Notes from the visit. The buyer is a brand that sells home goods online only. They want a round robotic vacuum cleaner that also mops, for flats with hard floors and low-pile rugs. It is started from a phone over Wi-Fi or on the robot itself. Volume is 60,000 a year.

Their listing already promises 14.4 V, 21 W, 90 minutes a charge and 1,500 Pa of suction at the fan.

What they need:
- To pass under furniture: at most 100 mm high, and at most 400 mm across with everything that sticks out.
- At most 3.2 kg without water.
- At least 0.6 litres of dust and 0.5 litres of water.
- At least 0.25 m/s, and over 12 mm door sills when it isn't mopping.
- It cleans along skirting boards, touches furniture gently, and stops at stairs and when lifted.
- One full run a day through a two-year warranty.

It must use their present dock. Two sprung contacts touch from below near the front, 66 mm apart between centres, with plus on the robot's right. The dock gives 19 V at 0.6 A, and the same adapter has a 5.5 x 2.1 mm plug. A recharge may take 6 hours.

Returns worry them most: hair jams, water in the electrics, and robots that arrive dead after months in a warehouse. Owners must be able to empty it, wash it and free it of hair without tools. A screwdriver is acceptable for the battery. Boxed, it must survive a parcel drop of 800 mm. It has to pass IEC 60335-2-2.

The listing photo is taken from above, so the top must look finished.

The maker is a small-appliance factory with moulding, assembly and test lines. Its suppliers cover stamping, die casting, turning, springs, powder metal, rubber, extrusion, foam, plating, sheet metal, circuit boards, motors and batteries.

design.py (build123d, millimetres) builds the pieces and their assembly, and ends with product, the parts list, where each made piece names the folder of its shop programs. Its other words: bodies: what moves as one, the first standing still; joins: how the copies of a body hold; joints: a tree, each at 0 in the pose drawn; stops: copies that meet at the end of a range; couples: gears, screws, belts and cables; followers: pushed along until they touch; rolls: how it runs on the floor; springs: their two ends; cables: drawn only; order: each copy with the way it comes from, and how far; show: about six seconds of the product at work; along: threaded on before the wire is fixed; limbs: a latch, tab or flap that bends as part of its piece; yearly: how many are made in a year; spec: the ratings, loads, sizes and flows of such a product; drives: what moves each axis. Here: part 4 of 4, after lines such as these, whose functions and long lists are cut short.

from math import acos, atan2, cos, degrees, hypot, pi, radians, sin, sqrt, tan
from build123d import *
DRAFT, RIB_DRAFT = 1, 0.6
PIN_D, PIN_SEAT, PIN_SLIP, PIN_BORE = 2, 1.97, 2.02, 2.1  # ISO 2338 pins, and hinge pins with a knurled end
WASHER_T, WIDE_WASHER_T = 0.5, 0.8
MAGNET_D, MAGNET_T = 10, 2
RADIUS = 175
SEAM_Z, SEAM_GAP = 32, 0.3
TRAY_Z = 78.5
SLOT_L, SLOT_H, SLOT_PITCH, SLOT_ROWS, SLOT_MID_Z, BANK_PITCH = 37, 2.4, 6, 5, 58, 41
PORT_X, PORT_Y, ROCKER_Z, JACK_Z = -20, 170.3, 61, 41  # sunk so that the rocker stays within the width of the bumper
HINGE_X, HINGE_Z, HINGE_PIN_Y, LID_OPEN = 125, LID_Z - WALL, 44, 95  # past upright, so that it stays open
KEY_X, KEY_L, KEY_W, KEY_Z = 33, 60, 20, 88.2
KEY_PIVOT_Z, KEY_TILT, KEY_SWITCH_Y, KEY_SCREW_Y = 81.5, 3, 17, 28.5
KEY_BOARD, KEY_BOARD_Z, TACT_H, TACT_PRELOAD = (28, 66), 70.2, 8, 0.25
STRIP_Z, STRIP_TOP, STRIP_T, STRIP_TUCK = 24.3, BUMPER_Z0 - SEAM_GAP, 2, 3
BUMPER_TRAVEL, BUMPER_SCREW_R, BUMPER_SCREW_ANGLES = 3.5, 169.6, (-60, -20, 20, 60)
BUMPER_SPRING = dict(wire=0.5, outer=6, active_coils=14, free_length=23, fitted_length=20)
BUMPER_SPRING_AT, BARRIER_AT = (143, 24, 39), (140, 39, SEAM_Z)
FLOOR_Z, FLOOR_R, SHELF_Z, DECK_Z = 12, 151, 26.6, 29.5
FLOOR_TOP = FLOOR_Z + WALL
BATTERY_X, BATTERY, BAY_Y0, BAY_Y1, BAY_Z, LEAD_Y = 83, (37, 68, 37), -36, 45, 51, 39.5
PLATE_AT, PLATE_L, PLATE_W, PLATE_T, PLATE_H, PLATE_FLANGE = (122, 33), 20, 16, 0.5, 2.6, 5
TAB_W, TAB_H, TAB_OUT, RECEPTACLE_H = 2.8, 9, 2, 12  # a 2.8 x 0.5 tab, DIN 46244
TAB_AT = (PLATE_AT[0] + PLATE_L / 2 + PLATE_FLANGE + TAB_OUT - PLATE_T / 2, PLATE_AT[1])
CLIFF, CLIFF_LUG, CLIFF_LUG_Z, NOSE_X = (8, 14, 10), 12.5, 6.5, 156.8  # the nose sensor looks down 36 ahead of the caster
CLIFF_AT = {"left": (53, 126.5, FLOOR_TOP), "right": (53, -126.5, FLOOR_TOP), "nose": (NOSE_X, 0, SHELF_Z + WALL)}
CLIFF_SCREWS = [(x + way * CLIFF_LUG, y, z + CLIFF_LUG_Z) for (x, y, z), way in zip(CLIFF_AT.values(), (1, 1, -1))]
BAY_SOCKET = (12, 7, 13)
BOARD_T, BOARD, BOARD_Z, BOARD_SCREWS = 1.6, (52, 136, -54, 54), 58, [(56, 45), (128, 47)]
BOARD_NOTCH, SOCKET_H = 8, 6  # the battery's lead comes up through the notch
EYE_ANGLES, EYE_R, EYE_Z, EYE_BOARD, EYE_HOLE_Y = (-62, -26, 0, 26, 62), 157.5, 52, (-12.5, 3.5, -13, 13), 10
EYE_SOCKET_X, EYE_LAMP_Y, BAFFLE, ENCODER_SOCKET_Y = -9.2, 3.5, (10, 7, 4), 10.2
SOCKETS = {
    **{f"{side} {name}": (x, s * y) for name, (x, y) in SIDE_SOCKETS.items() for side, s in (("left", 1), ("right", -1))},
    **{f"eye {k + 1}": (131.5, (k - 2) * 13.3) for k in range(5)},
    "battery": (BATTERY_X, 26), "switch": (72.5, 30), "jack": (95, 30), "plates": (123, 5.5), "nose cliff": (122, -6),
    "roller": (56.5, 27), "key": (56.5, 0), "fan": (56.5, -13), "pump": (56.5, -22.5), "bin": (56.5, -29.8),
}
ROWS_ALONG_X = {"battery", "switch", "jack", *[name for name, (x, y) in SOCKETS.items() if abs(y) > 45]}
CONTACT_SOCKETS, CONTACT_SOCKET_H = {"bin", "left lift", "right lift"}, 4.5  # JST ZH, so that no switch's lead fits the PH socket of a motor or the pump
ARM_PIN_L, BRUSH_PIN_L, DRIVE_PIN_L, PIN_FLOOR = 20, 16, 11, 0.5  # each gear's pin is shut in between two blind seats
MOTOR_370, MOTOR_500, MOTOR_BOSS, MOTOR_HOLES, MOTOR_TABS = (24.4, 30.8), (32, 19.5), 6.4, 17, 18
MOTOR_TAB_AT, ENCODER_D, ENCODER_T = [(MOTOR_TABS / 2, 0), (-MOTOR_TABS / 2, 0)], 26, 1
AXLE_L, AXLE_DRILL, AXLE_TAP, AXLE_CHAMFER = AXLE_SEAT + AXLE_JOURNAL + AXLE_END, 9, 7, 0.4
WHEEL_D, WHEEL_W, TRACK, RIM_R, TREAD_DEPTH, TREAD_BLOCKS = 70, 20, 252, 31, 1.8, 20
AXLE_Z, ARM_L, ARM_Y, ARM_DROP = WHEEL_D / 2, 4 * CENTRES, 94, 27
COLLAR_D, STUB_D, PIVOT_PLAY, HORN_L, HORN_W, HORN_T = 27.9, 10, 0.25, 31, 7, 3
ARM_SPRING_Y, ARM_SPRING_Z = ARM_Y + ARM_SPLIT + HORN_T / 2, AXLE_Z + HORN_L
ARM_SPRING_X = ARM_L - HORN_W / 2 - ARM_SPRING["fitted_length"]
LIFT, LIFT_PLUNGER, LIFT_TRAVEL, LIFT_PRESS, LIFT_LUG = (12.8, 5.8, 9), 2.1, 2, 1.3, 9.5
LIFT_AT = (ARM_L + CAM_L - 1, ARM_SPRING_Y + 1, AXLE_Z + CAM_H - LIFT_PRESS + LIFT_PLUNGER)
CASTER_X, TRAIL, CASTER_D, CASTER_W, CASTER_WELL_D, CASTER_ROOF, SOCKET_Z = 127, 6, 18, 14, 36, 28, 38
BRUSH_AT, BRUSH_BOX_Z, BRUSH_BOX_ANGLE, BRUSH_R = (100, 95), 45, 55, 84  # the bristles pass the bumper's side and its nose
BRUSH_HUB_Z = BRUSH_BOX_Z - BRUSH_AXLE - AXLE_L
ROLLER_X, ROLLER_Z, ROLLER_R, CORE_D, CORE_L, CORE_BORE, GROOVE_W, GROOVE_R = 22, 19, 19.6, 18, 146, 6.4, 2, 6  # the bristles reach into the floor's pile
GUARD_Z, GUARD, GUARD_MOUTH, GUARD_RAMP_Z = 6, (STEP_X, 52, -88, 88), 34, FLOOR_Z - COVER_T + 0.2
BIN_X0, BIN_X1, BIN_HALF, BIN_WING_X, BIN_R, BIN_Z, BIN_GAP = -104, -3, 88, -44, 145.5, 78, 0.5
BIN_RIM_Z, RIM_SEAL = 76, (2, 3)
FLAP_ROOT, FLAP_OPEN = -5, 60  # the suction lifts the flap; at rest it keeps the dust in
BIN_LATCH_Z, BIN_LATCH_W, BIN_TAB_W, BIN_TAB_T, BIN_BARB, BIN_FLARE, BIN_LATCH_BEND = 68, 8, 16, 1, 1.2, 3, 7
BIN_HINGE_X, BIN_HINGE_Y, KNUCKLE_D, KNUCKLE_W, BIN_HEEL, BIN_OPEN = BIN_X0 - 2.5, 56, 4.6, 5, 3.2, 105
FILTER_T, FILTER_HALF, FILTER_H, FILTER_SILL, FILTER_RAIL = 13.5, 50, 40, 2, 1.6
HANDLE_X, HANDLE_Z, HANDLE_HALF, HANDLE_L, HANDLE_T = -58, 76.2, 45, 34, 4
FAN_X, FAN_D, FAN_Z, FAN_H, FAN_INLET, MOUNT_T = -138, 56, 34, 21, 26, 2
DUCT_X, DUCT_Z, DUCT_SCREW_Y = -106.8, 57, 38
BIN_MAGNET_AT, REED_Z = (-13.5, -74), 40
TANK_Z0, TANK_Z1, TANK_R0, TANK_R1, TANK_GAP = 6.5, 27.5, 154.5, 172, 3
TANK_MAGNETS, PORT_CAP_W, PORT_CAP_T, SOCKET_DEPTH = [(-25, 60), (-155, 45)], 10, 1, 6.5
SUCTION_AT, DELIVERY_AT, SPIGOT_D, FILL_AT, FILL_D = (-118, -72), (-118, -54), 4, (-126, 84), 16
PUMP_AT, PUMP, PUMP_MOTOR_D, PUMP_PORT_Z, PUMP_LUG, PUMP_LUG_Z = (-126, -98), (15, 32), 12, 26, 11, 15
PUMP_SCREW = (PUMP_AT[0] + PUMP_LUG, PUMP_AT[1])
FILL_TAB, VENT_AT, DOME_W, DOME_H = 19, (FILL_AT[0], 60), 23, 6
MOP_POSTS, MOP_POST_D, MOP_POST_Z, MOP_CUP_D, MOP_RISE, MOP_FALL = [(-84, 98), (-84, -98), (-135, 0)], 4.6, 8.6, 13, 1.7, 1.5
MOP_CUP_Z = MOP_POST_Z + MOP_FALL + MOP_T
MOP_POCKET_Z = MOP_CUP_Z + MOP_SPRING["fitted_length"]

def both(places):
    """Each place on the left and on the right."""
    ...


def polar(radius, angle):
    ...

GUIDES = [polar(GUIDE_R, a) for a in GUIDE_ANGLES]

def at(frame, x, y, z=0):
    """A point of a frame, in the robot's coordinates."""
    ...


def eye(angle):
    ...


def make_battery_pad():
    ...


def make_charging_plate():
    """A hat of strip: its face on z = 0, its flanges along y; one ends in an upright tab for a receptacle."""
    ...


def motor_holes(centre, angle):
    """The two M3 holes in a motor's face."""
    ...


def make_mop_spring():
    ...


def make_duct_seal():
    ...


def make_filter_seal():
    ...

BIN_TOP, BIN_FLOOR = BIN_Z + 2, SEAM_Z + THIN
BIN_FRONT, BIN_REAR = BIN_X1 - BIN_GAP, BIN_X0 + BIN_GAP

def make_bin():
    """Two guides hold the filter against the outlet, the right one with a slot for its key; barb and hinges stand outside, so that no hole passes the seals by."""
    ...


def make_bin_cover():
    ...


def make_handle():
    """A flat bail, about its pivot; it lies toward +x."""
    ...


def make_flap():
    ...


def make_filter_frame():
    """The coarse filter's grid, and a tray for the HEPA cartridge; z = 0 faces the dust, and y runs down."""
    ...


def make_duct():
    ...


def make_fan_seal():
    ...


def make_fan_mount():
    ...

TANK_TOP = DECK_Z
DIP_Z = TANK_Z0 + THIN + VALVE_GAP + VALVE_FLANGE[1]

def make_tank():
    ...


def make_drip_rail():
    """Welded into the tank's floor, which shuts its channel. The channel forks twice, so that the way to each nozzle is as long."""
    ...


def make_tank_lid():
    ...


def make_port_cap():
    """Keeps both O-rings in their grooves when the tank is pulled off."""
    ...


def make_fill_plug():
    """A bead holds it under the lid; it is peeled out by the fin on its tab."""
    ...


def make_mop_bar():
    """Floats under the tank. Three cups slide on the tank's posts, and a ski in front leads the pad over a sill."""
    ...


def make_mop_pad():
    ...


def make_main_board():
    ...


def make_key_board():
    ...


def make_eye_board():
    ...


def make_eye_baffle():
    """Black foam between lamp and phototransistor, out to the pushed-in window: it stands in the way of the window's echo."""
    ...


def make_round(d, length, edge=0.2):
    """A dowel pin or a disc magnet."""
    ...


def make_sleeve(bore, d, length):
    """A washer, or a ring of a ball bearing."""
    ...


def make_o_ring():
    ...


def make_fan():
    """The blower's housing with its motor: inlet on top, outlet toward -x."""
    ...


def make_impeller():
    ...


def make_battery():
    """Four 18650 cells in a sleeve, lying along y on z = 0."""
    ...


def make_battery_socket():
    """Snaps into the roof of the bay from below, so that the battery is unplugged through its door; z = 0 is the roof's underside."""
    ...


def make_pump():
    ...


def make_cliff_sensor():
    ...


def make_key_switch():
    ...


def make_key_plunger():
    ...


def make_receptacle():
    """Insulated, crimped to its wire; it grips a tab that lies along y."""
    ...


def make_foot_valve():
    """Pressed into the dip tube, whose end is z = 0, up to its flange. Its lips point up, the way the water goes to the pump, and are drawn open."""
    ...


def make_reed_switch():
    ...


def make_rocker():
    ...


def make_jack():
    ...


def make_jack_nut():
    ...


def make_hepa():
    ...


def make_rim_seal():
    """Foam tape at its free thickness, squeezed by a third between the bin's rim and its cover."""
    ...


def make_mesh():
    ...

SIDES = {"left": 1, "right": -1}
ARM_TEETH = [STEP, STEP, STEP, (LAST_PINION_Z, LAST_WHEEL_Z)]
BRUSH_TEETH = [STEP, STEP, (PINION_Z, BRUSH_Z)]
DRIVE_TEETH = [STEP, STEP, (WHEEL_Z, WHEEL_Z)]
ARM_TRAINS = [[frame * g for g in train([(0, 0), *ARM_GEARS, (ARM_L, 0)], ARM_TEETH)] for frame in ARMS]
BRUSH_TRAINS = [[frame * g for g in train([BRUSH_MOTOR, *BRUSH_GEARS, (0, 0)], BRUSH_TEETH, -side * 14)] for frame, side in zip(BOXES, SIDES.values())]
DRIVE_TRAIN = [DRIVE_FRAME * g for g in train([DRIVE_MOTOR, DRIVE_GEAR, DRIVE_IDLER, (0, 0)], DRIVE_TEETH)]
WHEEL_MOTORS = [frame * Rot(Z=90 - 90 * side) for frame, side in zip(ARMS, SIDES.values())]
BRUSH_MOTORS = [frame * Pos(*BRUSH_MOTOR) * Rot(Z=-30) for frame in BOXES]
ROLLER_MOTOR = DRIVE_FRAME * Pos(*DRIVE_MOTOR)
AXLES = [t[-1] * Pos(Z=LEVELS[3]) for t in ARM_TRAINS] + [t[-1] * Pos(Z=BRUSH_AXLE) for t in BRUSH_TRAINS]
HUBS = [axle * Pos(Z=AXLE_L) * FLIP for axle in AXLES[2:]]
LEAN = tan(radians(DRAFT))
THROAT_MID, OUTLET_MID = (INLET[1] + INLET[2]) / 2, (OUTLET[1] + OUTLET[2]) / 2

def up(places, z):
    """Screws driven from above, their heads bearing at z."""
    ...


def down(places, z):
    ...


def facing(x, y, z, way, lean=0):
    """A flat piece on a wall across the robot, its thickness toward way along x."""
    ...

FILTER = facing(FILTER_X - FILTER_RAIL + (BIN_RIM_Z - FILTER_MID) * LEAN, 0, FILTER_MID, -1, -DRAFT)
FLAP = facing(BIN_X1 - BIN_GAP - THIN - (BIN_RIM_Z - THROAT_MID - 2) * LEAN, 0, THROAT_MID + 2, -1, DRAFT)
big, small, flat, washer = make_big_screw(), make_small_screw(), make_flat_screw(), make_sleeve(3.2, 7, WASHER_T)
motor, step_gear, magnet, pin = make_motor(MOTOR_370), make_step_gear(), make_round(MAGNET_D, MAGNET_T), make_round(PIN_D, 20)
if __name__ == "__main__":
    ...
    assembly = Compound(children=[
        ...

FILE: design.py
        Pos(CASTER_X - TRAIL, 10, CASTER_D / 2) * Rot(X=90) * pin,  # Caster pin-1
        # Bin and fan
        Location() * make_bin(),  # Bin-1
        Location() * make_bin_cover(),  # Bin cover-1
        Location() * make_rim_seal(),  # Rim seal-1
        Pos(*BIN_MAGNET_AT, BIN_FLOOR + MAGNET_D / 2) * Rot(X=90) * Pos(Z=-MAGNET_T / 2) * magnet,  # Bin magnet-1
        Pos(HANDLE_X, 0, HANDLE_Z) * make_handle(),  # Handle-1
        *[Pos(HANDLE_X, side * (HANDLE_HALF - 6), HANDLE_Z) * Rot(X=-90 * side) * part for part in [make_round(PIN_D, 10)] for side in (1, -1)],  # Handle pin
        FLAP * make_flap(),  # Flap-1
        *[Pos(BIN_HINGE_X, side * (BIN_HINGE_Y - 5), BIN_RIM_Z) * Rot(X=-90 * side) * part for part in [make_round(PIN_D, 10)] for side in (1, -1)],  # Cover pin
        FILTER * make_filter_frame(),  # Filter frame-1
        FILTER * Pos(Z=1.5) * make_mesh(),  # Mesh-1
        FILTER * Pos(Z=1.8) * make_hepa(),  # HEPA filter-1
        FILTER * Pos(Z=FILTER_T) * make_filter_seal(),  # Filter seal-1
        Location() * make_duct(),  # Duct-1
        facing(DUCT_X - 0.1, 0, OUTLET_MID, 1, -RIB_DRAFT) * make_duct_seal(),  # Duct seal-1
        Pos(FAN_X, 0, DUCT_Z - 3) * make_fan_seal(),  # Fan seal-1
        *[place * big for place in up(both([(FAN_X, DUCT_SCREW_Y)]), DUCT_Z + 2)],  # Duct screw
        Pos(FAN_X, 0, SEAM_Z) * make_fan_mount(),  # Fan mount-1
        Pos(FAN_X, 0, FAN_Z) * make_fan(),  # Fan-1
        Pos(FAN_X, 0, FAN_Z) * make_impeller(),  # Impeller-1
        # Water
        Location() * make_tank(),  # Tank-1
        Location() * make_tank_lid(),  # Tank lid-1
        Location() * make_port_cap(),  # Port cap-1

        Pos(*FILL_AT, TANK_TOP) * make_fill_plug(),  # Fill plug-1
        *[place * magnet for z in (DECK_Z, TANK_TOP - MAGNET_T) for place in up(both(TANK_MAGNETS), z)],  # Tank magnet
        *[place * part for part in [make_o_ring()] for place in up([SUCTION_AT, DELIVERY_AT], TANK_TOP - PORT_CAP_T - 1)],  # O-ring
        Location() * make_mop_bar(),  # Mop bar-1
        Location() * make_drip_rail(),  # Drip rail-1
        Pos(*SUCTION_AT, DIP_Z) * make_foot_valve(),  # Foot valve-1
        Pos(*VENT_AT, TANK_Z1 - 0.3) * make_round(8, 0.3, 0.05),  # Vent membrane-1
        *[place * part for part in [make_mop_spring()] for place in up(MOP_POSTS, MOP_CUP_Z)],  # Mop spring
        *[place * part for part in [make_sleeve(2.7, 8, WIDE_WASHER_T)] for place in down(MOP_POSTS, MOP_POST_Z)],  # Mop washer
        *[place * small for place in down(MOP_POSTS, MOP_POST_Z - WIDE_WASHER_T)],  # Mop screw
        Location() * make_mop_pad(),  # Mop pad-1
        Pos(*PUMP_AT, SEAM_Z) * make_pump(),  # Pump-1
        Pos(*PUMP_SCREW, SEAM_Z + PUMP_LUG_Z + 1.5) * small,  # Pump screw-1
        # Electrics
        Pos(BATTERY_X, 0, FLOOR_Z) * make_battery(),  # Battery-1
        Pos(BATTERY_X, 0, BAY_Z - 3) * make_battery_pad(),  # Battery pad-1
        Pos(BATTERY_X, LEAD_Y, BAY_Z) * make_battery_socket(),  # Battery socket-1
        *[place * Rot(Z=-90) * part for part in [make_charging_plate()] for place in up(both([PLATE_AT]), FLOOR_Z - PLATE_H)],  # Charging plate
        *[place * part for part in [make_receptacle()] for place in up(both([TAB_AT]), FLOOR_TOP)],  # Receptacle
        Pos(Z=BOARD_Z) * make_main_board(),  # Main board-1
        *[place * small for place in up(both(BOARD_SCREWS), BOARD_Z + BOARD_T)],  # Board screw
        Pos(KEY_X, 0, KEY_BOARD_Z) * make_key_board(),  # Key board-1
        *[place * small for place in down(both([(KEY_X, KEY_SCREW_Y)]), KEY_BOARD_Z)],  # Key board screw
        *[place * part for part in [make_key_switch()] for place in up(both([(KEY_X, KEY_SWITCH_Y)]), KEY_BOARD_Z + BOARD_T)],  # Key switch
        *[place * part for part in [make_key_plunger()] for place in up(both([(KEY_X, KEY_SWITCH_Y)]), KEY_BOARD_Z + BOARD_T)],  # Key plunger
        *[eye(angle) * part for part in [make_eye_board()] for angle in EYE_ANGLES],  # Eye board
        *[eye(angle) * Pos(0, EYE_HOLE_Y, BOARD_T) * small for angle in EYE_ANGLES],  # Eye screw
        *[eye(angle) * Pos(EYE_BOARD[1], BAFFLE[2] / 2, -1.4) * Rot(X=90) * part for part in [make_eye_baffle()] for angle in EYE_ANGLES],  # Eye baffle
        *[Pos(*place) * Rot(Z=turn) * part for part in [make_cliff_sensor()] for place, turn in zip(CLIFF_AT.values(), (0, 0, 180))],  # Cliff sensor
        *[Pos(x, y, z + 1.5) * small for x, y, z in CLIFF_SCREWS],  # Cliff screw
        facing(BIN_X1 + 2 - (TRAY_Z - REED_Z) * LEAN, BIN_MAGNET_AT[1], REED_Z, 1, DRAFT) * Rot(Z=90) * make_reed_switch(),  # Bin sensor-1
        Pos(PORT_X, PORT_Y, ROCKER_Z) * Rot(X=-90) * Rot(Z=90) * make_rocker(),  # Power switch-1
        Pos(PORT_X, PORT_Y, JACK_Z) * Rot(X=-90) * make_jack(),  # Jack-1
        Pos(PORT_X, PORT_Y - 2.06, JACK_Z) * Rot(X=90) * make_jack_nut(),  # Jack nut-1
    ])


# ---------------------------------------------------------------- the product


def n(name, *numbers):
    """The names of copies of a piece."""
    return [f"{name}-{k}" for k in numbers]


def made(material, finish, folder=None, **more):
    return {"material": material, "finish": finish, "folder": folder, **more}


def bought(name, finish=None, material=None, grams=None, **more):
    given = {"bought": name, "finish": finish, "material": material, "grams": grams, **more}
    return {key: value for key, value in given.items() if value is not None}


BLACK, GREY, WHITE, SMOKE = "#17171a plastic", "#2c2c30 plastic", "#eeeae0 plastic", "#5a6068 plastic"
POM = "acetal (POM)"
MOTOR_THREADS = [{"male": False, "d": 3, "pitch": 0.5, "from": [x, y, 0], "to": [x, y, -4]} for x, y in motor_holes((0, 0), 90)]
WHEEL_MOTOR = "DC motor RK-370, 12 V 1.4 W 5000 rpm 2.7 mNm 0.25 A, stall 22 mNm, D-shaft and rear shaft"
BRUSH_MOTOR_NAME = "DC motor RF-500TB, 12 V 0.8 W 5600 rpm 1.3 mNm 0.12 A, stall 7 mNm, D-shaft"
ROLLER_MOTOR_NAME = "DC motor RK-370, 14.4 V 5.6 W 9000 rpm 6 mNm 0.6 A, stall 38 mNm, D-shaft"
FAN = "brushless fan motor with impeller and scroll 56 x 21, 14.4 V 12 W 15000 rpm 1500 Pa, ball bearings, driver and speed signal built in"
LIFT_SWITCH = "detector switch 12.8 x 5.8 with lug, contact at 0.6 of 2 mm travel, 0.4 N, 30 V 0.1 A"
KEY_SWITCH = "tactile switch 6 x 6, soft dome, contact at 0.9 of 1.4 mm travel, 2 N, 12 V 50 mA"


def locking_screw(length):
    return bought(f"pan head screw ISO 7045 M3x{length} with locking patch", "zinc steel", "steel", threads=[{"male": True, "d": 3, "pitch": 0.5, "from": [0, 0, 0], "to": [0, 0, -length]}])


PIECES = {
    **{name: made("ABS", BLACK) for name in ("Chassis", "Top shell", "Bumper", "Bumper strip", "Bottom cover", "Battery door", "Left housing", "Right housing", "Arm cover",
                                              "Left arm case", "Right arm case", "Wheel", "Brush cover", "Brush case", "Hood", "Duct")},
    **{name: made("ABS", GREY) for name in ("Lid", "Panel", "Guard", "Roller core", "Roller plug", "Bin cover", "Tank lid", "Port cap", "Mop bar", "Drip rail")},
    **{name: made("ABS", "chrome") for name in ("Trim", "Key")},
    **{name: made("ABS", SMOKE) for name in ("Tank", "Handle", "Filter frame")},
    "Bin": made("ABS", "clear"),  # the clear grade, MABS
    "Light ring": made("PC", "#58aef5 plastic"),
    "Window": made("PC", "#34343a plastic"),
    **{name: made(POM, WHITE) for name in ("First gear", "Last step gear", "Brush gear", "Roller gear", "Idler cap")},
    **{name: made("PA6", "#d9cfae plastic") for name in ("Second gear", "Axle gear", "Idler gear")},
    "Caster fork": made(POM, BLACK),
    **{name: made("PA6", BLACK) for name in ("Brush hub", "Drive case", "Drive cover")},
    "Caster roller": made("PA6", SMOKE),
    "Tyre": made("TPE", "dark grey rubber"),
    "Fan mount": made("rubber", "black rubber"),
    "Fill plug": made("silicone", "#2f7fd0 plastic"),
    **{name: made("rubber", "dark grey rubber") for name in ("Blade", "Scraper", "Flap")},
    **{name: made("foam", "#303030 plastic") for name in ("Throat seal", "Duct seal", "Filter seal", "Fan seal", "Battery pad", "Eye baffle")},
    "Felt ring": made("felt", "#8a8a86 plastic"),
    "Mop pad": made("felt", "#7f93a8 plastic"),
    "Pinion": made("sintered steel", "steel"),
    "Axle": made("free-cutting steel 11SMnPb30", "zinc steel"),
    "Caster stem": made("cold-heading steel C10C", "zinc steel"),
    "Charging plate": made("brass C260", "nickel"),
    **{name: made("spring steel", "steel") for name in ("Arm spring", "Bumper spring")},
    "Mop spring": made("stainless steel 304", "steel"),
    **{name: made("FR4", "green") for name in ("Main board", "Key board", "Eye board", "Encoder board")},
    **{name: bought("TAPPING 2.9x9.5") for name in ("Shell screw", "Housing screw", "Duct screw")},
    **{name: bought("TAPPING 2.2x6.5") for name in ("Guide screw", "Barrier screw", "Arm screw", "Anchor screw", "Lift screw", "Drive cover screw", "Pump screw",
                                                    "Board screw", "Key board screw", "Eye screw", "Cliff screw", "Brush case screw")},
    "Panel screw": bought("TAPPING 2.2x8"),
    "Hood screw": bought("countersunk tapping screw ISO 7050 ST2.2x9.5, cross recess", "zinc steel", "steel", 0.3, threads=[{"male": True, "d": 2.2, "pitch": -0.8, "from": [0, 0, -1.1], "to": [0, 0, -9.5]}]),
    "Brush screw": bought("TAPPING 2.9x13"),
    "Drive screw": bought("TAPPING 2.2x13"),
    "Strip screw": bought("TAPPING 2.2x16"),
    "Cover screw": bought("countersunk tapping screw ISO 7050 ST2.9x9.5, cross recess", "zinc steel", "steel", 0.5, threads=[{"male": True, "d": 2.9, "pitch": -1.1, "from": [0, 0, -1.5], "to": [0, 0, -9.5]}]),
    "Motor screw": locking_screw(5),
    "Axle screw": locking_screw(6),
    "Axle washer": bought("ISO7089 M3"),
    "Anchor washer": bought("ISO7089 M2.5"),
    "Guide washer": bought("large washer ISO 7093, 3.2 x 9 x 0.8", "zinc steel", "steel"),
    "Mop washer": bought("stainless large washer DIN 9021, 2.7 x 8 x 0.8", "steel", "stainless steel 304"),
    "Mop screw": bought("stainless pan head tapping screw ISO 7049 ST2.2x6.5", "steel", "stainless steel 304", threads=[{"male": True, "d": 2.2, "pitch": -0.8, "from": [0, 0, 0], "to": [0, 0, -6.5]}]),
    **{name: bought(f"ISO2338 {PIN_D}x{length}") for name, length in (("Arm pin", ARM_PIN_L), ("Brush pin", BRUSH_PIN_L))},
    "Drive pin": bought(f"hardened steel pin {PIN_D} x {DRIVE_PIN_L}", "steel", "steel"),
    **{name: bought(f"hardened steel pin {size}, one end knurled", "steel", "steel") for name, size in (("Lid pin", "2 x 20"), ("Caster pin", "2 x 20"), ("Handle pin", "2 x 10"), ("Cover pin", "2 x 10"), ("Roller pin", "3 x 10"))},
    **{name: bought("BEARING 683") for name in ("Bearing inner", "Bearing outer")},
    "Bush": bought("oil-filled sintered bronze bush ISO 2795, 6 x 9 x 4", "bronze", "sintered bronze"),
    "Caster clip": bought("DIN6799 3.2"),
    "Axle clip": bought("DIN6799 4"),
    **{name: bought("MAGNET 10x2") for name in ("Lid magnet", "Bin magnet", "Tank magnet")},
    "O-ring": bought("ORING 4x1.5"),
    "Foot valve": bought("silicone duckbill valve with a flange, for a 4.6 bore, opens at 4 kPa", "clear", "silicone", 0.2),
    "Vent membrane": bought("self-adhesive water-repellent vent membrane on a PET backing, 8 across", WHITE, "PET", 0.02),
    "Receptacle": bought("insulated crimp receptacle for a 2.8 x 0.5 tab, DIN 46247", "clear", "brass C260", 0.4),
    "Rim seal": bought("self-adhesive soft foam tape 2 x 3", "#303030 plastic", "foam"),
    "Power switch": bought("SWITCH rocker"),
    "Jack": bought("JACK 5.5x2.1"),
    "Jack nut": bought("ISO4035 M8x1"),
    "Wheel motor": bought(WHEEL_MOTOR, "zinc steel", "steel", 51, threads=MOTOR_THREADS),
    "Wheel rotor": bought(WHEEL_MOTOR, "steel", "steel", 1),
    "Brush motor": bought(BRUSH_MOTOR_NAME, "zinc steel", "steel", 44, threads=MOTOR_THREADS),
    "Brush rotor": bought(BRUSH_MOTOR_NAME, "steel", "steel", 0.7),
    "Roller motor": bought(ROLLER_MOTOR_NAME, "zinc steel", "steel", 54, threads=MOTOR_THREADS),
    "Roller rotor": bought(ROLLER_MOTOR_NAME, "steel", "steel", 1),
    "Encoder magnet": bought("encoder magnet, bonded ferrite ring 10 x 2.5, 8 poles", "#333333 plastic", "PA6", 1),
    "Fan": bought(FAN, BLACK, "PBT-GF30", 48),
    "Impeller": bought(FAN, WHITE, "PBT-GF30", 17),
    "Battery": bought("lithium-ion battery pack 4S 18650, 14.4 V 3000 mAh, 80 % left after 500 full charges, with protection board and thermistor", "#2a6fd6 plastic", "PVC", 200),
    "Battery socket": bought("wire-to-wire socket, 3 ways of 2.5 mm, keyed, snap-in for a 12 x 7 hole, 3 A", WHITE, "PA6", 1.2),
    "Pump": bought("micro diaphragm water pump with check valves, anti-siphon valve and lug, 5 V 0.5 W", WHITE, "ABS", 16),
    "Cliff sensor": bought("infrared reflex sensor module 14 x 8 with lug, 3.3 V 20 mA", BLACK, "PC", 2),
    "Light barrier": bought("photo-interrupter with a 5 mm slot and a lug, 3.3 V 10 mA", BLACK, "PC", 1.5),
    "Lift switch": bought(LIFT_SWITCH, BLACK, "PBT-GF30", 0.8),
    "Lift plunger": bought(LIFT_SWITCH, "#c0281e plastic", POM, 0.05),
    "Key switch": bought(KEY_SWITCH, "zinc steel", "PBT-GF30", 0.3),
    "Key plunger": bought(KEY_SWITCH, BLACK, "PBT-GF30", 0.05),
    "Bin sensor": bought("reed switch in a flat case, 30 V 0.1 A", BLACK, "ABS", 0.6),
    "HEPA filter": bought("HEPA cartridge 97 x 37 x 12, pleated, in an ABS frame", WHITE, "ABS", 11),
    "Mesh": bought("nylon filter mesh 96 x 36", "#b8bcc0 plastic", "PA6", 0.5),
    "Bristle strip": bought("nylon strip brush 144 x 13.5", "#d8d8d8 plastic", "PA6", 2),
    "Tuft": bought("side brush arm 2.8 x 79, nylon bristles in a soft TPE sleeve", BLACK, "TPE", 0.6),
}
for name, piece in PIECES.items():
    if "folder" in piece:
        piece["folder"] = name.lower().replace(" ", "_")
PIECES["Axle"]["threads"] = [{"male": False, "d": 3, "pitch": 0.5, "from": [0, 0, AXLE_L], "to": [0, 0, AXLE_L - AXLE_TAP]}]

X, Y, Z = [1, 0, 0], [0, 1, 0], [0, 0, 1]
BACK, RIGHT, DOWN = [-1, 0, 0], [0, -1, 0], [0, 0, -1]
bodies, joints, joins, couples, stops, followers, springs, drives, cables, order = {"frame": ["Chassis-1"]}, [], [], [], [], [], [], [], [], []


def joint(name, on, copies, where, axis, kind="hinge", **more):
    bodies[name] = copies
    joints.append({"name": name, "type": kind, "on": on, "moves": name, "at": list(where), "axis": axis, **more})


def join(how, first, *others):
    joins.extend([first, other, how] for other in others)


def put(copies, way=None, travel=40):
    return {"put": copies, "from": way, "travel": travel} if way else {"put": copies}


def group(name, *steps):
    order.append({"group": name, "steps": list(steps)})


def gearing(names, on, frames, axis, stages, counts):
    """A hinge for the rotor and each gear of a train, and the couples that tie them to the last name, the driven axis."""
    for name, frame, (copies, _, _) in zip(names[:-1], frames, stages):
        joint(name, on, copies, frame.position, axis)
    for k in reversed(range(len(counts))):
        couples.append({"follows": names[k], "drive": names[k + 1], "ratio": -counts[k][1] / counts[k][0], "between": [stages[k][2], stages[k + 1][1]]})


def axle_group(name, number, gear):
    frame = Plane(AXLES[number - 1])
    group(name, put([f"Axle-{number}"]), put([f"Axle clip-{number}"], list(-frame.x_dir), 12), put([gear], list(-frame.z_dir), 15))


def stage(gear, *others):
    return [gear, *others], gear, gear


for k, (side, s) in enumerate(SIDES.items(), 1):
    # Wheel module
    out, inward = [0, s, 0], [0, -s, 0]
    arm, wheel, case, cover, housing = f"{side} arm", f"{side} wheel", f"{side.title()} arm case-1", f"Arm cover-{k}", f"{side.title()} housing-1"
    pins, screws, bushes, fixings = n("Arm pin", 3 * k - 2, 3 * k - 1, 3 * k), n("Arm screw", 3 * k - 2, 3 * k - 1, 3 * k), n("Bush", 2 * k - 1, 2 * k), n("Motor screw", 2 * k - 1, 2 * k)
    can, rotor, axle, gear = f"Wheel motor-{k}", f"Wheel rotor-{k}", f"Axle-{k}", f"Axle gear-{k}"
    joint(arm, "frame", [cover, case, can, f"Encoder board-{k}", *pins, *screws, *bushes, *fixings], (ARM_L, s * ARM_Y, AXLE_Z), RIGHT, range=[0, ARM_DROP], lifted=True)
    joint(wheel, arm, [axle, gear, f"Axle clip-{k}", f"Wheel-{k}", f"Tyre-{k}", f"Axle washer-{k}", f"Axle screw-{k}"], (0, s * TRACK / 2, AXLE_Z), Y)
    gearing([f"{wheel} rotor", f"{wheel} gear 1", f"{wheel} gear 2", f"{wheel} gear 3", wheel], arm, ARM_TRAINS[k - 1], Y,
            [stage(f"Pinion-{k}", rotor, f"Encoder magnet-{k}"), stage(f"First gear-{k}"), stage(f"Second gear-{k}"), stage(f"Last step gear-{k}"), stage(gear)], ARM_TEETH)
    drives.append({"joint": wheel, "by": [can, rotor], "rated": 0.12, "peak": 0.4, "speed": 490, "brake": False})
    stops += [{"joint": arm, "at": angle, "between": [case, housing]} for angle in (0, ARM_DROP)]
    springs.append({"copy": f"Arm spring-{k}", "from": ["frame", [ARM_SPRING_X, s * ARM_SPRING_Y, ARM_SPRING_Z]], "to": [arm, [ARM_L - HORN_W / 2, s * ARM_SPRING_Y, ARM_SPRING_Z]]})
    joint(f"{side} lift switch", "frame", [f"Lift plunger-{k}"], (LIFT_AT[0], s * LIFT_AT[1], LIFT_AT[2]), Z, "slide", range=[0, LIFT_TRAVEL])
    followers.append({"joint": f"{side} lift switch", "between": [f"Lift plunger-{k}", case], "toward": -1})
    join("press", case, *pins, *bushes)
    join("press", rotor, f"Pinion-{k}", f"Encoder magnet-{k}")
    join("press", axle, gear, f"Wheel-{k}")
    join("solder", can, f"Encoder board-{k}")
    join("overmould", f"Tyre-{k}", f"Wheel-{k}")
    axle_group(f"{wheel} axle", k, gear)
    group(f"{arm} motor", put([cover]), put([can, rotor], inward, 15), put(fixings, out, 15), put([f"Pinion-{k}"], out, 15), put([f"Encoder board-{k}"], inward, 10), put([f"Encoder magnet-{k}"], inward, 10))
    group(f"{wheel} and tyre", put([f"Wheel-{k}"]), {"put": [f"Tyre-{k}"], "in_place": "poured"})
    group(f"{side} module", put([case]), put(pins, inward, 25), put(bushes[:1], inward, 20), put(bushes[1:], out, 10), put([f"@{wheel} axle"], inward, 35),
          *[put([f"{name}-{k}"], inward, 25) for name in ("Last step gear", "Second gear", "First gear")], put([f"@{arm} motor"], inward, 25), put(screws, out, 25),
          put([f"@{wheel} and tyre"], out, 25), put([f"Axle washer-{k}"], out, 10), put([f"Axle screw-{k}"], out, 15))
    group(f"{side} housing", put([housing]), put([f"Lift switch-{k}", f"Lift plunger-{k}"], Z, 30), put([f"Lift screw-{k}"], Z, 20))

    # Side brush
    j, brush = k + 2, f"{side} brush"
    case, pins, bushes, fixings, tufts = f"Brush case-{k}", n("Brush pin", 2 * k - 1, 2 * k), n("Bush", 2 * j - 1, 2 * j), n("Motor screw", 2 * j - 1, 2 * j), n("Tuft", 2 * k - 1, 2 * k)
    can, rotor, axle, gear, hub = f"Brush motor-{k}", f"Brush rotor-{k}", f"Axle-{j}", f"Brush gear-{k}", f"Brush hub-{k}"
    joint(brush, "frame", [axle, gear, f"Axle clip-{j}", hub, *tufts, f"Axle washer-{j}", f"Axle screw-{j}"], (BRUSH_AT[0], s * BRUSH_AT[1], BRUSH_HUB_Z), [0, 0, -s])
    gearing([f"{brush} rotor", f"{brush} gear 1", f"{brush} gear 2", brush], "frame", BRUSH_TRAINS[k - 1], [0, 0, -s],
            [stage(f"Pinion-{j}", rotor), stage(f"First gear-{j}"), stage(f"Second gear-{j}"), stage(gear)], BRUSH_TEETH)
    drives.append({"joint": brush, "by": [can, rotor], "rated": 0.035, "peak": 0.12, "speed": 900, "brake": False})
    join("press", case, *pins, *bushes)
    join("press", rotor, f"Pinion-{j}")
    join("press", axle, gear)
    join("glue", hub, *tufts)
    axle_group(f"{brush} axle", j, gear)
    group(f"{brush} motor", put([f"Brush cover-{k}"]), put([can, rotor], Z, 15), put(fixings, DOWN, 15), put([f"Pinion-{j}"], DOWN, 15))
    group(f"{brush} drive", put([case]), put(pins, Z, 20), put(bushes[:1], Z, 20), put(bushes[1:], DOWN, 10), put([f"@{brush} axle"], Z, 35),
          put([f"Second gear-{j}"], Z, 20), put([f"First gear-{j}"], Z, 20), put([f"@{brush} motor"], Z, 20), put([f"Brush case screw-{k}"], DOWN, 20))
    along = list(Plane(HUBS[k - 1]).x_dir)
    group(brush, put([hub]), put(tufts[:1], along, 20), put(tufts[1:], [-v for v in along], 20))

    # Bumper spring and key switch
    x, y, z = BUMPER_SPRING_AT
    springs.append({"copy": f"Bumper spring-{k}", "from": ["frame", [x, s * y, z]], "to": ["bumper", [x + BUMPER_SPRING["fitted_length"], s * y, z]]})
    joint(f"{side} key switch", "frame", [f"Key plunger-{k}"], (KEY_X, s * KEY_SWITCH_Y, KEY_BOARD_Z + BOARD_T + 3), Z, "slide", range=[TACT_PRELOAD - 1.4, TACT_PRELOAD])
    followers.append({"joint": f"{side} key switch", "between": [f"Key plunger-{k}", "Key-1"], "toward": 1})

joint("roller", "frame", ["Roller core-1", "Roller gear-1", "Roller plug-1", "Roller pin-1", "Bearing inner-1", *n("Blade", 1, 2), *n("Bristle strip", 1, 2)], (ROLLER_X, 0, ROLLER_Z), Y)  # sweeps rearward, toward scraper and throat
gearing(["roller rotor", "roller gear 1", "roller idler", "roller"], "frame", DRIVE_TRAIN, Y, [stage("Pinion-5", "Roller rotor-1"), stage("First gear-5"), stage("Idler gear-1"), stage("Roller gear-1")], DRIVE_TEETH)
joint("fan", "frame", ["Impeller-1"], (FAN_X, 0, FAN_Z + 4), Z)
joint("caster", "frame", ["Caster fork-1", "Caster stem-1", "Caster clip-1", "Caster pin-1"], (CASTER_X, 0, CASTER_ROOF + 5), Z)
joint("caster roller", "caster", ["Caster roller-1"], (CASTER_X - TRAIL, 0, CASTER_D / 2), Y)
# The bumper also yaws and gives 1.8 sideways when only one side is pushed
joint("bumper", "frame", ["Bumper-1", "Window-1", "Bumper strip-1", *n("Strip screw", 1, 2, 3, 4)], (*GUIDES[2], STRIP_Z + 1), X, "slide", range=[-BUMPER_TRAVEL, 0])
# Its magnets keep the lid shut with 6 N, and its weight keeps it open
joint("lid", "frame", ["Lid-1", "Lid magnet-1", *n("Lid pin", 1, 2)], (HINGE_X, 0, HINGE_Z), Y, range=[0, LID_OPEN], holds_by="hand")
# The domes of its two switches bring the key back to level
joint("key", "frame", ["Key-1"], (KEY_X, 0, KEY_PIVOT_Z), X, range=[-KEY_TILT, KEY_TILT], holds_by="hand")
joint("bin", "frame", ["Bin-1", "Flap-1", "Filter frame-1", "Mesh-1", "HEPA filter-1", "Filter seal-1", "Bin magnet-1"],
      (HANDLE_X, 0, SEAM_Z + 20), Z, "slide", range=[0, 60], comes_out=True, holds_by="hand", after={"lid": LID_OPEN})
joint("bin cover", "bin", ["Bin cover-1", "Rim seal-1", *n("Cover pin", 1, 2)], (BIN_HINGE_X, 0, BIN_RIM_Z), RIGHT, range=[0, BIN_OPEN], holds_by=["Bin cover-1", "Bin-1"],
      after={"lid": LID_OPEN, "bin": 60, "bin latch": BIN_LATCH_BEND})
joint("handle", "bin cover", ["Handle-1", *n("Handle pin", 1, 2)], (HANDLE_X, 0, HANDLE_Z), RIGHT, range=[0, 90], holds_by="hand", after={"lid": LID_OPEN})
joint("mop", "frame", ["Mop bar-1", "Mop pad-1"], (*MOP_POSTS[0], MOP_CUP_Z - 1), Z, "slide", range=[-MOP_FALL, MOP_RISE], lifted=True)
springs += [{"copy": f"Mop spring-{k}", "from": ["frame", [x, y, MOP_POCKET_Z]], "to": ["mop", [x, y, MOP_CUP_Z]]} for k, (x, y) in enumerate(MOP_POSTS, 1)]
drives += [{"joint": "roller", "by": ["Roller motor-1", "Roller rotor-1"], "rated": 0.04, "peak": 0.12, "speed": 6600, "brake": False},
           {"joint": "fan", "by": ["Fan-1", "Impeller-1"], "rated": 0.005, "peak": 0.01, "speed": 90000, "brake": False}]
stops += [{"joint": "bumper", "at": end, "between": ["Bumper strip-1", "Chassis-1"]} for end in (-BUMPER_TRAVEL, 0)]
stops += [{"joint": "lid", "at": end, "between": ["Lid-1", "Top shell-1"]} for end in (0, LID_OPEN)]
stops += [{"joint": "handle", "at": end, "between": ["Handle-1", "Bin cover-1"]} for end in (0, 90)]
stops += [{"joint": "key", "at": end, "between": ["Key-1", "Top shell-1"]} for end in (-KEY_TILT, KEY_TILT)]
stops.append({"joint": "bin", "at": 0, "between": ["Bin-1", "Chassis-1"]})
stops.append({"joint": "bin cover", "at": BIN_OPEN, "between": ["Bin cover-1", "Bin-1"]})
stops += [{"joint": "mop", "at": -MOP_FALL, "between": ["Mop bar-1", "Mop washer-1"]}, {"joint": "mop", "at": MOP_RISE, "between": ["Mop bar-1", "Tank-1"]}]

join("press", "Lid-1", *n("Lid pin", 1, 2))
join("press", "Chassis-1", "Fan mount-1")
join("press", "Fan mount-1", "Fan-1")
join("press", "Caster fork-1", "Caster stem-1")
join("press", "Bin cover-1", *n("Cover pin", 1, 2))
join("press", "Handle-1", *n("Handle pin", 1, 2))
join("press", "Drive cover-1", *n("Drive pin", 1, 2))
join("press", "Roller rotor-1", "Pinion-5")
join("press", "Roller plug-1", "Roller pin-1")
join("press", "Bearing inner-1", "Roller pin-1")
join("press", "Bearing outer-1", "Idler cap-1")
join("press", "Tank lid-1", "Fill plug-1", "Foot valve-1")
join("snap", "Guard-1", "Chassis-1")
join("snap", "Caster pin-1", "Caster fork-1")
join("snap", "Power switch-1", "Top shell-1")
join("snap", "Battery socket-1", "Chassis-1")
join("weld", "Tank-1", "Tank lid-1", "Drip rail-1")
join("weld", "Tank lid-1", "Port cap-1")
join("solder", "Key board-1", *n("Key switch", 1, 2))
join("glue", "Roller core-1", "Roller plug-1", *n("Blade", 1, 2), *n("Bristle strip", 1, 2))
join("glue", "Chassis-1", "Battery pad-1", *n("Tank magnet", 1, 2, 3, 4), *n("Felt ring", 1, 2))
join("glue", "Tank lid-1", *n("Tank magnet", 5, 6, 7, 8), "Vent membrane-1")
join("glue", "Top shell-1", "Lid magnet-2", "Bin sensor-1")
join("glue", "Bin-1", "Bin magnet-1", "Flap-1")  # the flap along its top edge only
join("glue", "Duct-1", "Duct seal-1", "Fan seal-1")
join("glue", "Mop bar-1", "Mop pad-1")  # it clings to self-adhesive hook tape, and peels off for washing
for pair in (("Panel-1", "Trim-1"), ("Lid-1", "Lid magnet-1"), ("Bumper-1", "Window-1"), ("Hood-1", "Throat seal-1"), ("Guard-1", "Scraper-1"),
             ("Bin cover-1", "Rim seal-1"), ("HEPA filter-1", "Filter seal-1")):
    join("glue", *pair)
for k in (1, 2, 3, 4):
    join("magnet", f"Tank magnet-{k}", f"Tank magnet-{k + 4}")
for k in (1, 2):
    join("press", f"Receptacle-{k}", f"Charging plate-{k}")
for k in range(1, 6):
    join("glue", f"Eye board-{k}", f"Eye baffle-{k}")
    group(f"eye {k}", put([f"Eye board-{k}"]), put([f"Eye baffle-{k}"], [*polar(1, EYE_ANGLES[k - 1]), 0], 15))

group("caster roller", put(["Caster roller-1"]), put(["Caster pin-1"], Y))
group("caster", put(["Caster fork-1"]), put(["Caster stem-1"], DOWN), put(["@caster roller"], DOWN))
group("idler", put(["Idler cap-1"]), put(["Bearing outer-1", "Bearing inner-1"], Y, 10))
group("roller", put(["Roller core-1"]), put(["Blade-1"], Z, 10), put(["Blade-2"], DOWN, 10), put(["Bristle strip-1"], BACK, 10), put(["Bristle strip-2"], X, 10),
      put(["Roller plug-1"], RIGHT, 15), put(["Roller pin-1"], RIGHT, 15), put(["@idler"], RIGHT, 15))
group("roller motor", put(["Drive case-1"]), put(["Roller motor-1", "Roller rotor-1"], RIGHT, 15), put(n("Motor screw", 9, 10), Y, 15), put(["Pinion-5"], Y, 15))
group("roller drive", put(["Drive cover-1"]), put(n("Drive pin", 1, 2), RIGHT, 15), put(["Roller gear-1"], RIGHT, 25), put(["Idler gear-1"], RIGHT, 15), put(["First gear-5"], RIGHT, 15),
      put(["@roller motor"], RIGHT, 25), put(["Drive cover screw-1"], Y, 15))
group("roller deck", put(["Hood-1"]), put(["Throat seal-1"], BACK, 10), put(["@roller drive"], Y), put(n("Drive screw", 1, 2), Y, 20))
group("duct", put(["Duct-1"]), put(["Duct seal-1"], X, 10), put(["Fan seal-1"], DOWN, 10))
group("filter", put(["Filter frame-1"]), put(["Mesh-1"], BACK, 20), put(["HEPA filter-1"], BACK, 20), put(["Filter seal-1"], BACK, 15))
group("bin cover", put(["Bin cover-1"]), put(["Handle-1"], Z, 15), put(["Handle pin-1"], Y, 100), put(["Handle pin-2"], RIGHT, 100), put(["Rim seal-1"], DOWN, 20))

group("bin", put(["Bin-1"]), put(["Bin magnet-1"], Z, 50), put(["Flap-1"], BACK, 10), put(["@filter"], Z, 50), put(["@bin cover"], Z, 20), put(["Cover pin-1"], Y, 70), put(["Cover pin-2"], RIGHT, 70))
group("key board", put(["Key board-1"]), put(["Key switch-1", "Key plunger-1"], Z, 10), put(["Key switch-2", "Key plunger-2"], Z, 10))
group("lid", put(["Lid-1"]), put(["Lid pin-1"], RIGHT, 20), put(["Lid pin-2"], Y, 20), put(["Lid magnet-1"], DOWN, 10))
group("panel", put(["Panel-1"]), put(["Trim-1"], Z, 10))
group("top", put(["Top shell-1"]), put(["Lid magnet-2"], DOWN, 50), put(["Bin sensor-1"], DOWN, 20), put(["Jack-1"], Y, 20), put(["Jack nut-1"], RIGHT, 15), put(["Power switch-1"], Y, 25),
      put(["Key-1"], Z, 15), put(["Light ring-1"], Z, 15), put(["@key board"], DOWN, 50), put(n("Key board screw", 1, 2), DOWN, 50),
      put(["@bin"], Z, 60), put(["@lid"], Z, 15), put(["@panel"], Z, 15), put(n("Panel screw", 1, 2, 3, 4), DOWN, 55))
group("bumper", put(["Bumper-1"]), put(["Window-1"], X, 160), put(n("Bumper spring", 1, 2), BACK, 25))
group("bottom cover", put(["Bottom cover-1"]), put(n("Charging plate", 1, 2), Z, 10))
group("guard", put(["Guard-1"]), put(["Scraper-1"], BACK, 10))
group("tank lid", put(["Tank lid-1"]), put(["Foot valve-1", "Vent membrane-1"], DOWN, 25))
group("tank", put(["Tank-1"]), put(["Drip rail-1"], DOWN, 10), put(["@tank lid"], Z, 30), put(n("O-ring", 1, 2), Z, 10), put(["Port cap-1"], Z, 10),
      put(n("Tank magnet", 5, 6, 7, 8), Z, 10), put(["Fill plug-1"], Z, 10), put(n("Mop spring", 1, 2, 3), DOWN, 25), put(["Mop bar-1"], DOWN, 15),
      put(n("Mop washer", 1, 2, 3), DOWN, 15), put(n("Mop screw", 1, 2, 3), DOWN, 20), put(["Mop pad-1"], DOWN, 10))
order += [
    put(["Chassis-1"]), put(n("Tank magnet", 1, 2, 3, 4), DOWN, 20), put(["@caster"], DOWN), put(["Caster clip-1"], RIGHT, 12),
    put(n("Cliff sensor", 1, 2, 3) + n("Felt ring", 1, 2), Z, 60), put(n("Cliff screw", 1, 2, 3), Z, 60), put(["Battery socket-1"], DOWN, 55),
    put(["@bottom cover"], DOWN, 25), put(n("Cover screw", *range(1, 7)), DOWN, 25), put(n("Receptacle", 1, 2), Z, 60),
    put(["@left module"], Z, 75), put(["@right module"], Z, 75), put(["@left housing"], Z, 50), put(["@right housing"], Z, 50), put(n("Housing screw", *range(1, 7)), Z, 50),
    put(n("Arm spring", 1, 2), Z, 20), put(n("Anchor washer", 1, 2), Z, 20), put(n("Anchor screw", 1, 2), Z, 20),
    put(["@roller deck"], Z, 80), put(n("Hood screw", 1, 2, 3), DOWN, 25),
    put(["@left brush drive"], Z, 70), put(["@right brush drive"], Z, 70), put(n("Brush screw", 1, 2, 3, 4), Z, 50),
    put(n("Light barrier", 1, 2), Z, 50), put(n("Barrier screw", 1, 2), Z, 50), *[put([f"@eye {k}"], Z, 30) for k in range(1, 6)], put(n("Eye screw", *range(1, 6)), Z, 30),
    put(["Fan mount-1", "Pump-1"], Z, 50), put(["Pump screw-1"], Z, 30), put(["Fan-1", "Impeller-1"], Z, 50), put(["@duct"], Z, 30), put(n("Duct screw", 1, 2), Z, 30),
    put(["Main board-1"], Z, 30), put(n("Board screw", 1, 2, 3, 4), Z, 30),
    put(["@top"], Z, 60), put(n("Shell screw", *range(1, 7)), DOWN, 80),
    put(["@bumper"], X, 180), {"put": ["Bumper strip-1"], "path": [[0, 0, -5], [30, 0, 0], [0, 0, -30]]}, put(n("Strip screw", 1, 2, 3, 4), DOWN, 45), put(n("Guide washer", 1, 2, 3, 4), DOWN, 30), put(n("Guide screw", 1, 2, 3, 4), DOWN, 35),
    put(["Battery pad-1"], DOWN, 55), put(["Battery-1"], DOWN, 55), put(["Battery door-1"], DOWN, 20), put(n("Cover screw", 7, 8), DOWN, 25),
    {"put": ["@roller"], "turn": {"at": [ROLLER_X, CORE_L / 2, ROLLER_Z], "axis": X, "angle": 7.5}, "path": [[0, -5.5, -0.7], [0, 0, -40]]},
    put(["@guard"], DOWN, 30), put(["@left brush"], DOWN, 20), put(["@right brush"], DOWN, 20), put(n("Axle washer", 3, 4), DOWN, 15), put(n("Axle screw", 3, 4), DOWN, 20),
    put(["@tank"], DOWN),
]


# Rails:
#   14.4 V  battery, through a slow 3 A fuse and the rocker switch: 1.4 A running, 2.1 A at full power, 2.8 A with wheels and roller stalled; the rocker cuts every drive
#   19 V    dock's plates or jack, 0.6 A, through a 1 A resettable fuse into a CN3704 charger: 0.55 A to 16.8 V +-1 %, a trickle for a flat pack, the thermistor watched;
#           it runs on the dock alone, also with the rocker off
#   5 V     TPS5430, 1 A: pump, key lamps, buzzer;  3.3 V  AMS1117, 0.4 A: controller, gyroscope, radio, and the sensors through a transistor that is off in standby
# Loads, each on the socket of its name:
#   wheel motors   a DRV8870 each, limited to 0.53 A, which is 0.4 N m at the wheel; five cores, with the Hall encoder; a shorted motor is the brake
#   roller motor   a DRV8870, limited to 1.5 A, which is 0.12 N m at the roller; two wires
#   brush motors, pump   an AO3400A and a flywheel diode each; two wires; jams are sensed at shunts
#   fan            its own driver: 14.4 V 0.85 A, ground, PWM, speed signal
#   five eyes, three cliff sensors     the controller's ADC;  barriers, lift switches, bin sensor, keys   its inputs
# Red is plus and black is minus; between two boards each core joins pins of the same number. The right brush's motor is wired the other way round, so that both brushes sweep inward
RUN_Z = 72  # cables run under the top shell at about this height
RED, BLUE, YELLOW, INK = "#c0281e plastic", "#2a6fd6 plastic", "#e0c020 plastic", "black rubber"
# The cores of each kind of lead, from pin 1
PAIR, SENSOR, PACK_CORES, FAN_CORES = (RED, INK), (RED, INK, YELLOW), (RED, YELLOW, INK), (RED, INK, BLUE, YELLOW)
FIVE, WHEEL_CORES = (INK, RED, YELLOW, BLUE, WHITE), (WHITE, INK, RED, YELLOW, BLUE)


def twist(runs, across, onto):
    """The angle by which cores that set out in a row across must be twisted to arrive in a row along onto."""
    for before, after in zip(runs, runs[1:]):
        across = across.rotate(Axis((0, 0, 0), before.cross(after)), before.get_angle(after))
    return across.get_signed_angle(Vector(onto), runs[-1])


def cable(d, cores, corners, across=Y, last="frame", onto=None):
    """Cores side by side along straight runs, each corner rounded to over three diameters; last is the body of the far end.
    onto: the far socket's row, from pin 1; the cores are twisted to it along the longest run that ends at a corner."""
    corners, across = [Vector(c) for c in corners], Vector(across)
    runs = [(b - a).normalized() for a, b in zip(corners, corners[1:])]
    stations = [(corners[0], runs[0], across)]
    longest = max(range(len(runs) - 1), key=lambda k: (corners[k + 1] - corners[k]).length)
    turns = [round(twist(runs, across, onto)) if onto and k == longest else 0 for k in range(len(runs))]
    for corner, before, after, turn in zip(corners[1:], runs, runs[1:], turns):
        angle, pivot = before.get_angle(after), before.cross(after).normalized()
        halfway, across = (across.rotate(Axis((0, 0, 0), before), part * turn) for part in (0.5, 1))
        back = d * (3.2 + (len(cores) - 1) / 2 * across.cross(pivot).length) * tan(radians(angle) / 2)
        if turn:
            stations.append(((stations[-1][0] + corner - before * back) / 2, before, halfway))
        stations.append((corner - before * back, before, across))
        across = across.rotate(Axis((0, 0, 0), pivot), angle)
        stations.append((corner + after * back, after, across))
    stations.append((corners[-1], runs[-1], across))
    for k, finish in enumerate(cores):
        through = [["frame", [round(v, 2) for v in point + side * d * (k - (len(cores) - 1) / 2)], [round(v, 3) for v in way]] for point, way, side in stations]
        through[-1][0] = last
        cables.append({"d": d, "finish": finish, "through": through})


def lead(socket, d, cores, *corners, z=RUN_Z, shift=0, last="frame", onto=None):
    """A cable that rises from a socket of the main board; corners of two numbers lie at the height of its run."""
    row = Vector(X if socket in ROWS_ALONG_X else Y)
    x, y, _ = Vector(SOCKETS[socket]) + row * shift
    mouth = BOARD_Z + BOARD_T + (CONTACT_SOCKET_H if socket in CONTACT_SOCKETS else SOCKET_H)
    cable(d, cores, [(x, y, mouth), (x, y, z), *[(*c, z)[:3] for c in corners]], row, last, onto)


def mirrored(s, *corners):
    return [(c[0], s * c[1], *c[2:]) for c in corners]


POLES = ((1, INK), (-1, RED))  # pin 2 and pin 1, from the middle of their socket
for k, (side, s) in enumerate(SIDES.items()):
    x, y, z = at(WHEEL_MOTORS[k], 0, ENCODER_SOCKET_Y, -MOTOR_370[1] - ENCODER_T - 1.5)
    lead(f"{side} wheel", 1, WHEEL_CORES, (x + 4, y), (x, y, z + 3), (x, y, z), z=72.5, last=f"{side} arm", onto=Plane(WHEEL_MOTORS[k]).x_dir)
    lead(f"{side} lift", 1, PAIR, *mirrored(s, (53, 93), LIFT_AT[:2], (*LIFT_AT[:2], LIFT_AT[2] + LIFT[2] + 3)), z=70.5)
    x, y, z = CLIFF_AT[side]
    lead(f"{side} cliff", 1, SENSOR, (90, s * 82), (x, y), (x, y, z + CLIFF[2]))
    x, y, z = BARRIER_AT
    lead(f"{side} barrier", 1, SENSOR, *mirrored(s, (x + 8, y + 11.5), (x + 8, y + 11.5, z + 1), (x + 8, y + 6, z + 1)))
    for (pole, finish), tab in zip(POLES, [at(BRUSH_MOTORS[k], *tab, -MOTOR_500[1] - 3) for tab in MOTOR_TAB_AT[::s]]):
        lead(f"{side} brush", 1.2, [finish], (101 + pole, s * 74), tab[:2], tab, z=72.4 + 0.7 * pole, shift=pole)
    x, y = TAB_AT
    lead("plates", 1.2, [dict(POLES)[s]], *mirrored(s, (BOARD[1] + 3, 6.6), (BOARD[1] + 3, 6.6, 50), (x - 4, y - 4, 44), (x - 4, y - 4, 36), (x, y, 31), (x, y, FLOOR_TOP + RECEPTACLE_H)), z=70, shift=s)
x, _, z = CLIFF_AT["nose"]
turn = SOCKETS["nose cliff"][1]
lead("nose cliff", 1, SENSOR, (BOARD[1] + 6, turn), (BOARD[1] + 6, turn, 46), (x, 0, 46), (x, 0, z + CLIFF[2]), z=73)
for k, angle in enumerate(EYE_ANGLES):
    x, y, z = at(eye(angle), EYE_SOCKET_X, 0, BOARD_T + 4)
    detour = [(104, 26), (96, 62)] if abs(angle) > 45 else [(147.5, 26), (147.5, 56, 68), (abs(x), abs(y), 65)] if angle else []  # round the lid's tips and stops
    lead(f"eye {k + 1}", 0.9, FIVE, *mirrored(1 if angle > 0 else -1, *detour), *([] if 0 < abs(angle) < 45 else [(x, y)]), (x, y, z), z=71, onto=Plane(eye(angle)).y_dir)
for (pole, finish), tab in zip(POLES, MOTOR_TAB_AT):
    x, y, z = at(ROLLER_MOTOR, *tab, -MOTOR_370[1] - 3)
    turn = SOCKETS["roller"][1] + pole
    lead("roller", 1.2, [finish], (48.6, turn), (48.6, turn, z), (x, y - 6, z), (x, y, z), z=70.5, shift=pole)
    lead("switch", 1.6, [RED], (63 + pole, 62), (68 + pole, 112), (40, 137 + pole), (10, 148 + pole, 68), (PORT_X + 12, PORT_Y - 15, ROCKER_Z + 3.5 * pole), (PORT_X + 2.4, PORT_Y - 15, ROCKER_Z + 3.5 * pole), z=74.6, shift=1.25 * pole)
lead("jack", 1.2, PAIR, (91, 64), (71, 112), (42, 138), (5, 151, 58), (PORT_X, PORT_Y - 22, JACK_Z), (PORT_X, PORT_Y - 13, JACK_Z))
lead("battery", 1.6, PACK_CORES, (BATTERY_X, LEAD_Y), (BATTERY_X, LEAD_Y, BAY_Z + BAY_SOCKET[2] - 7))
cable(1.6, PACK_CORES, [(BATTERY_X, LEAD_Y, BAY_Z - 7), (BATTERY_X, LEAD_Y, 34), (BATTERY_X, BATTERY[1] / 2, 24)], X)  # the battery's own lead
lead("key", 1, FIVE, (48.6, 0), (48.6, 0, 47), (KEY_X, 0, 47), (KEY_X, 0, KEY_BOARD_Z - 4), z=70.5, onto=RIGHT)
lead("bin", 1, PAIR, (48, -40), (2, BIN_MAGNET_AT[1], 60), (0, BIN_MAGNET_AT[1], REED_Z + 2), z=70.5)
ROUND_THE_BIN = [(64, -62), (69, -112), (40, -138), (0, -149), (-48, -144.5), (-85, -128)]
lead("fan", 1.2, FAN_CORES, *ROUND_THE_BIN, (-111, -106), (-117, -50, 66), (FAN_X + 19, -40, 48), (FAN_X + 12, -25.3, 48), z=71.4)
x, y = PUMP_AT
lead("pump", 1.2, PAIR, *ROUND_THE_BIN, (x, y - 16), (x, y - 16, SEAM_Z + 6), (x, y - PUMP_MOTOR_D / 2, SEAM_Z + 6), z=72.4)
for port, spigot in ((3, SUCTION_AT), (-3, DELIVERY_AT)):
    z = SEAM_Z + PUMP_PORT_Z
    cable(4, ["clear"], [(x + port, y + PUMP[0] / 2 + 4, z), (*spigot, z), (*spigot, SEAM_Z + 6)])

product = {
    "name": "MyGenie GMAX Wi-Fi robot vacuum and mop",
    "yearly": 60000,
    "pieces": PIECES,
    "bodies": bodies,
    "joins": joins,
    "joints": joints,
    "stops": stops,
    "couples": couples,
    "followers": followers,
    "limbs": [{"name": "flap", "of": "Flap-1", "box": [[-40, FLAP_ROOT, -1], [40, 20, 2]], "at": list(at(FLAP, 0, FLAP_ROOT, 0.25)), "axis": Y, "range": [0, FLAP_OPEN]},
              {"name": "bin latch", "of": "Bin cover-1", "box": [[BIN_FRONT, -BIN_TAB_W, 60], [BIN_FRONT + 6, BIN_TAB_W, BIN_Z - 1]], "at": [BIN_FRONT + 1, 0, BIN_Z - 1], "axis": RIGHT, "range": [0, BIN_LATCH_BEND]}],
    "springs": springs,
    "drives": drives,
    "cables": cables,
    "order": order,
    "rolls": {"along": X, "wheels": [["left wheel", "Tyre-1"], ["right wheel", "Tyre-2"], ["caster roller", "Caster roller-1"]]},
    "show": [
        {"move": {"key": KEY_TILT}, "seconds": 0.2},
        {"move": {"key": 0, "flap": FLAP_OPEN}, "light": True, "seconds": 0.2},
        {"move": {"roll": 300, "left brush": 1080, "right brush": 1080, "roller": 2880, "fan": 7200}, "seconds": 2.4, "steady": True},
        {"move": {"bumper": -BUMPER_TRAVEL}, "seconds": 0.2},
        {"move": {"bumper": 0, "caster": 180, "roll": 200, "left brush": 1440, "right brush": 1440, "roller": 3960, "fan": 10080}, "seconds": 1},
        {"move": {"flap": 0, "left arm": ARM_DROP, "right arm": ARM_DROP, "mop": -MOP_FALL}, "seconds": 0.5},
        {"move": {"left arm": 0, "right arm": 0, "mop": 0}, "seconds": 0.4},
        {"move": {"lid": LID_OPEN}, "seconds": 0.8},
        {"move": {"handle": 90}, "seconds": 0.4},
        {"move": {"bin": 60}, "seconds": 0.6},
        {"move": {"handle": 0, "bin latch": BIN_LATCH_BEND}, "seconds": 0.2},
        {"move": {"bin cover": BIN_OPEN}, "seconds": 0.6},
    ],
    "spec": {
        "size": [2 * RADIUS, 2 * RADIUS, 87.5], "grams": 2800, "volts": 14.4, "watts": 21, "run_hours": 1.5,
        "flows": [{"of": "air", "bar": 0.015, "in": [ROLLER_X - 15, 0, GUARD_Z + 1], "out": [3 - RADIUS, 0, SLOT_MID_Z], "open": {"flap": FLAP_OPEN}}],
    },
}
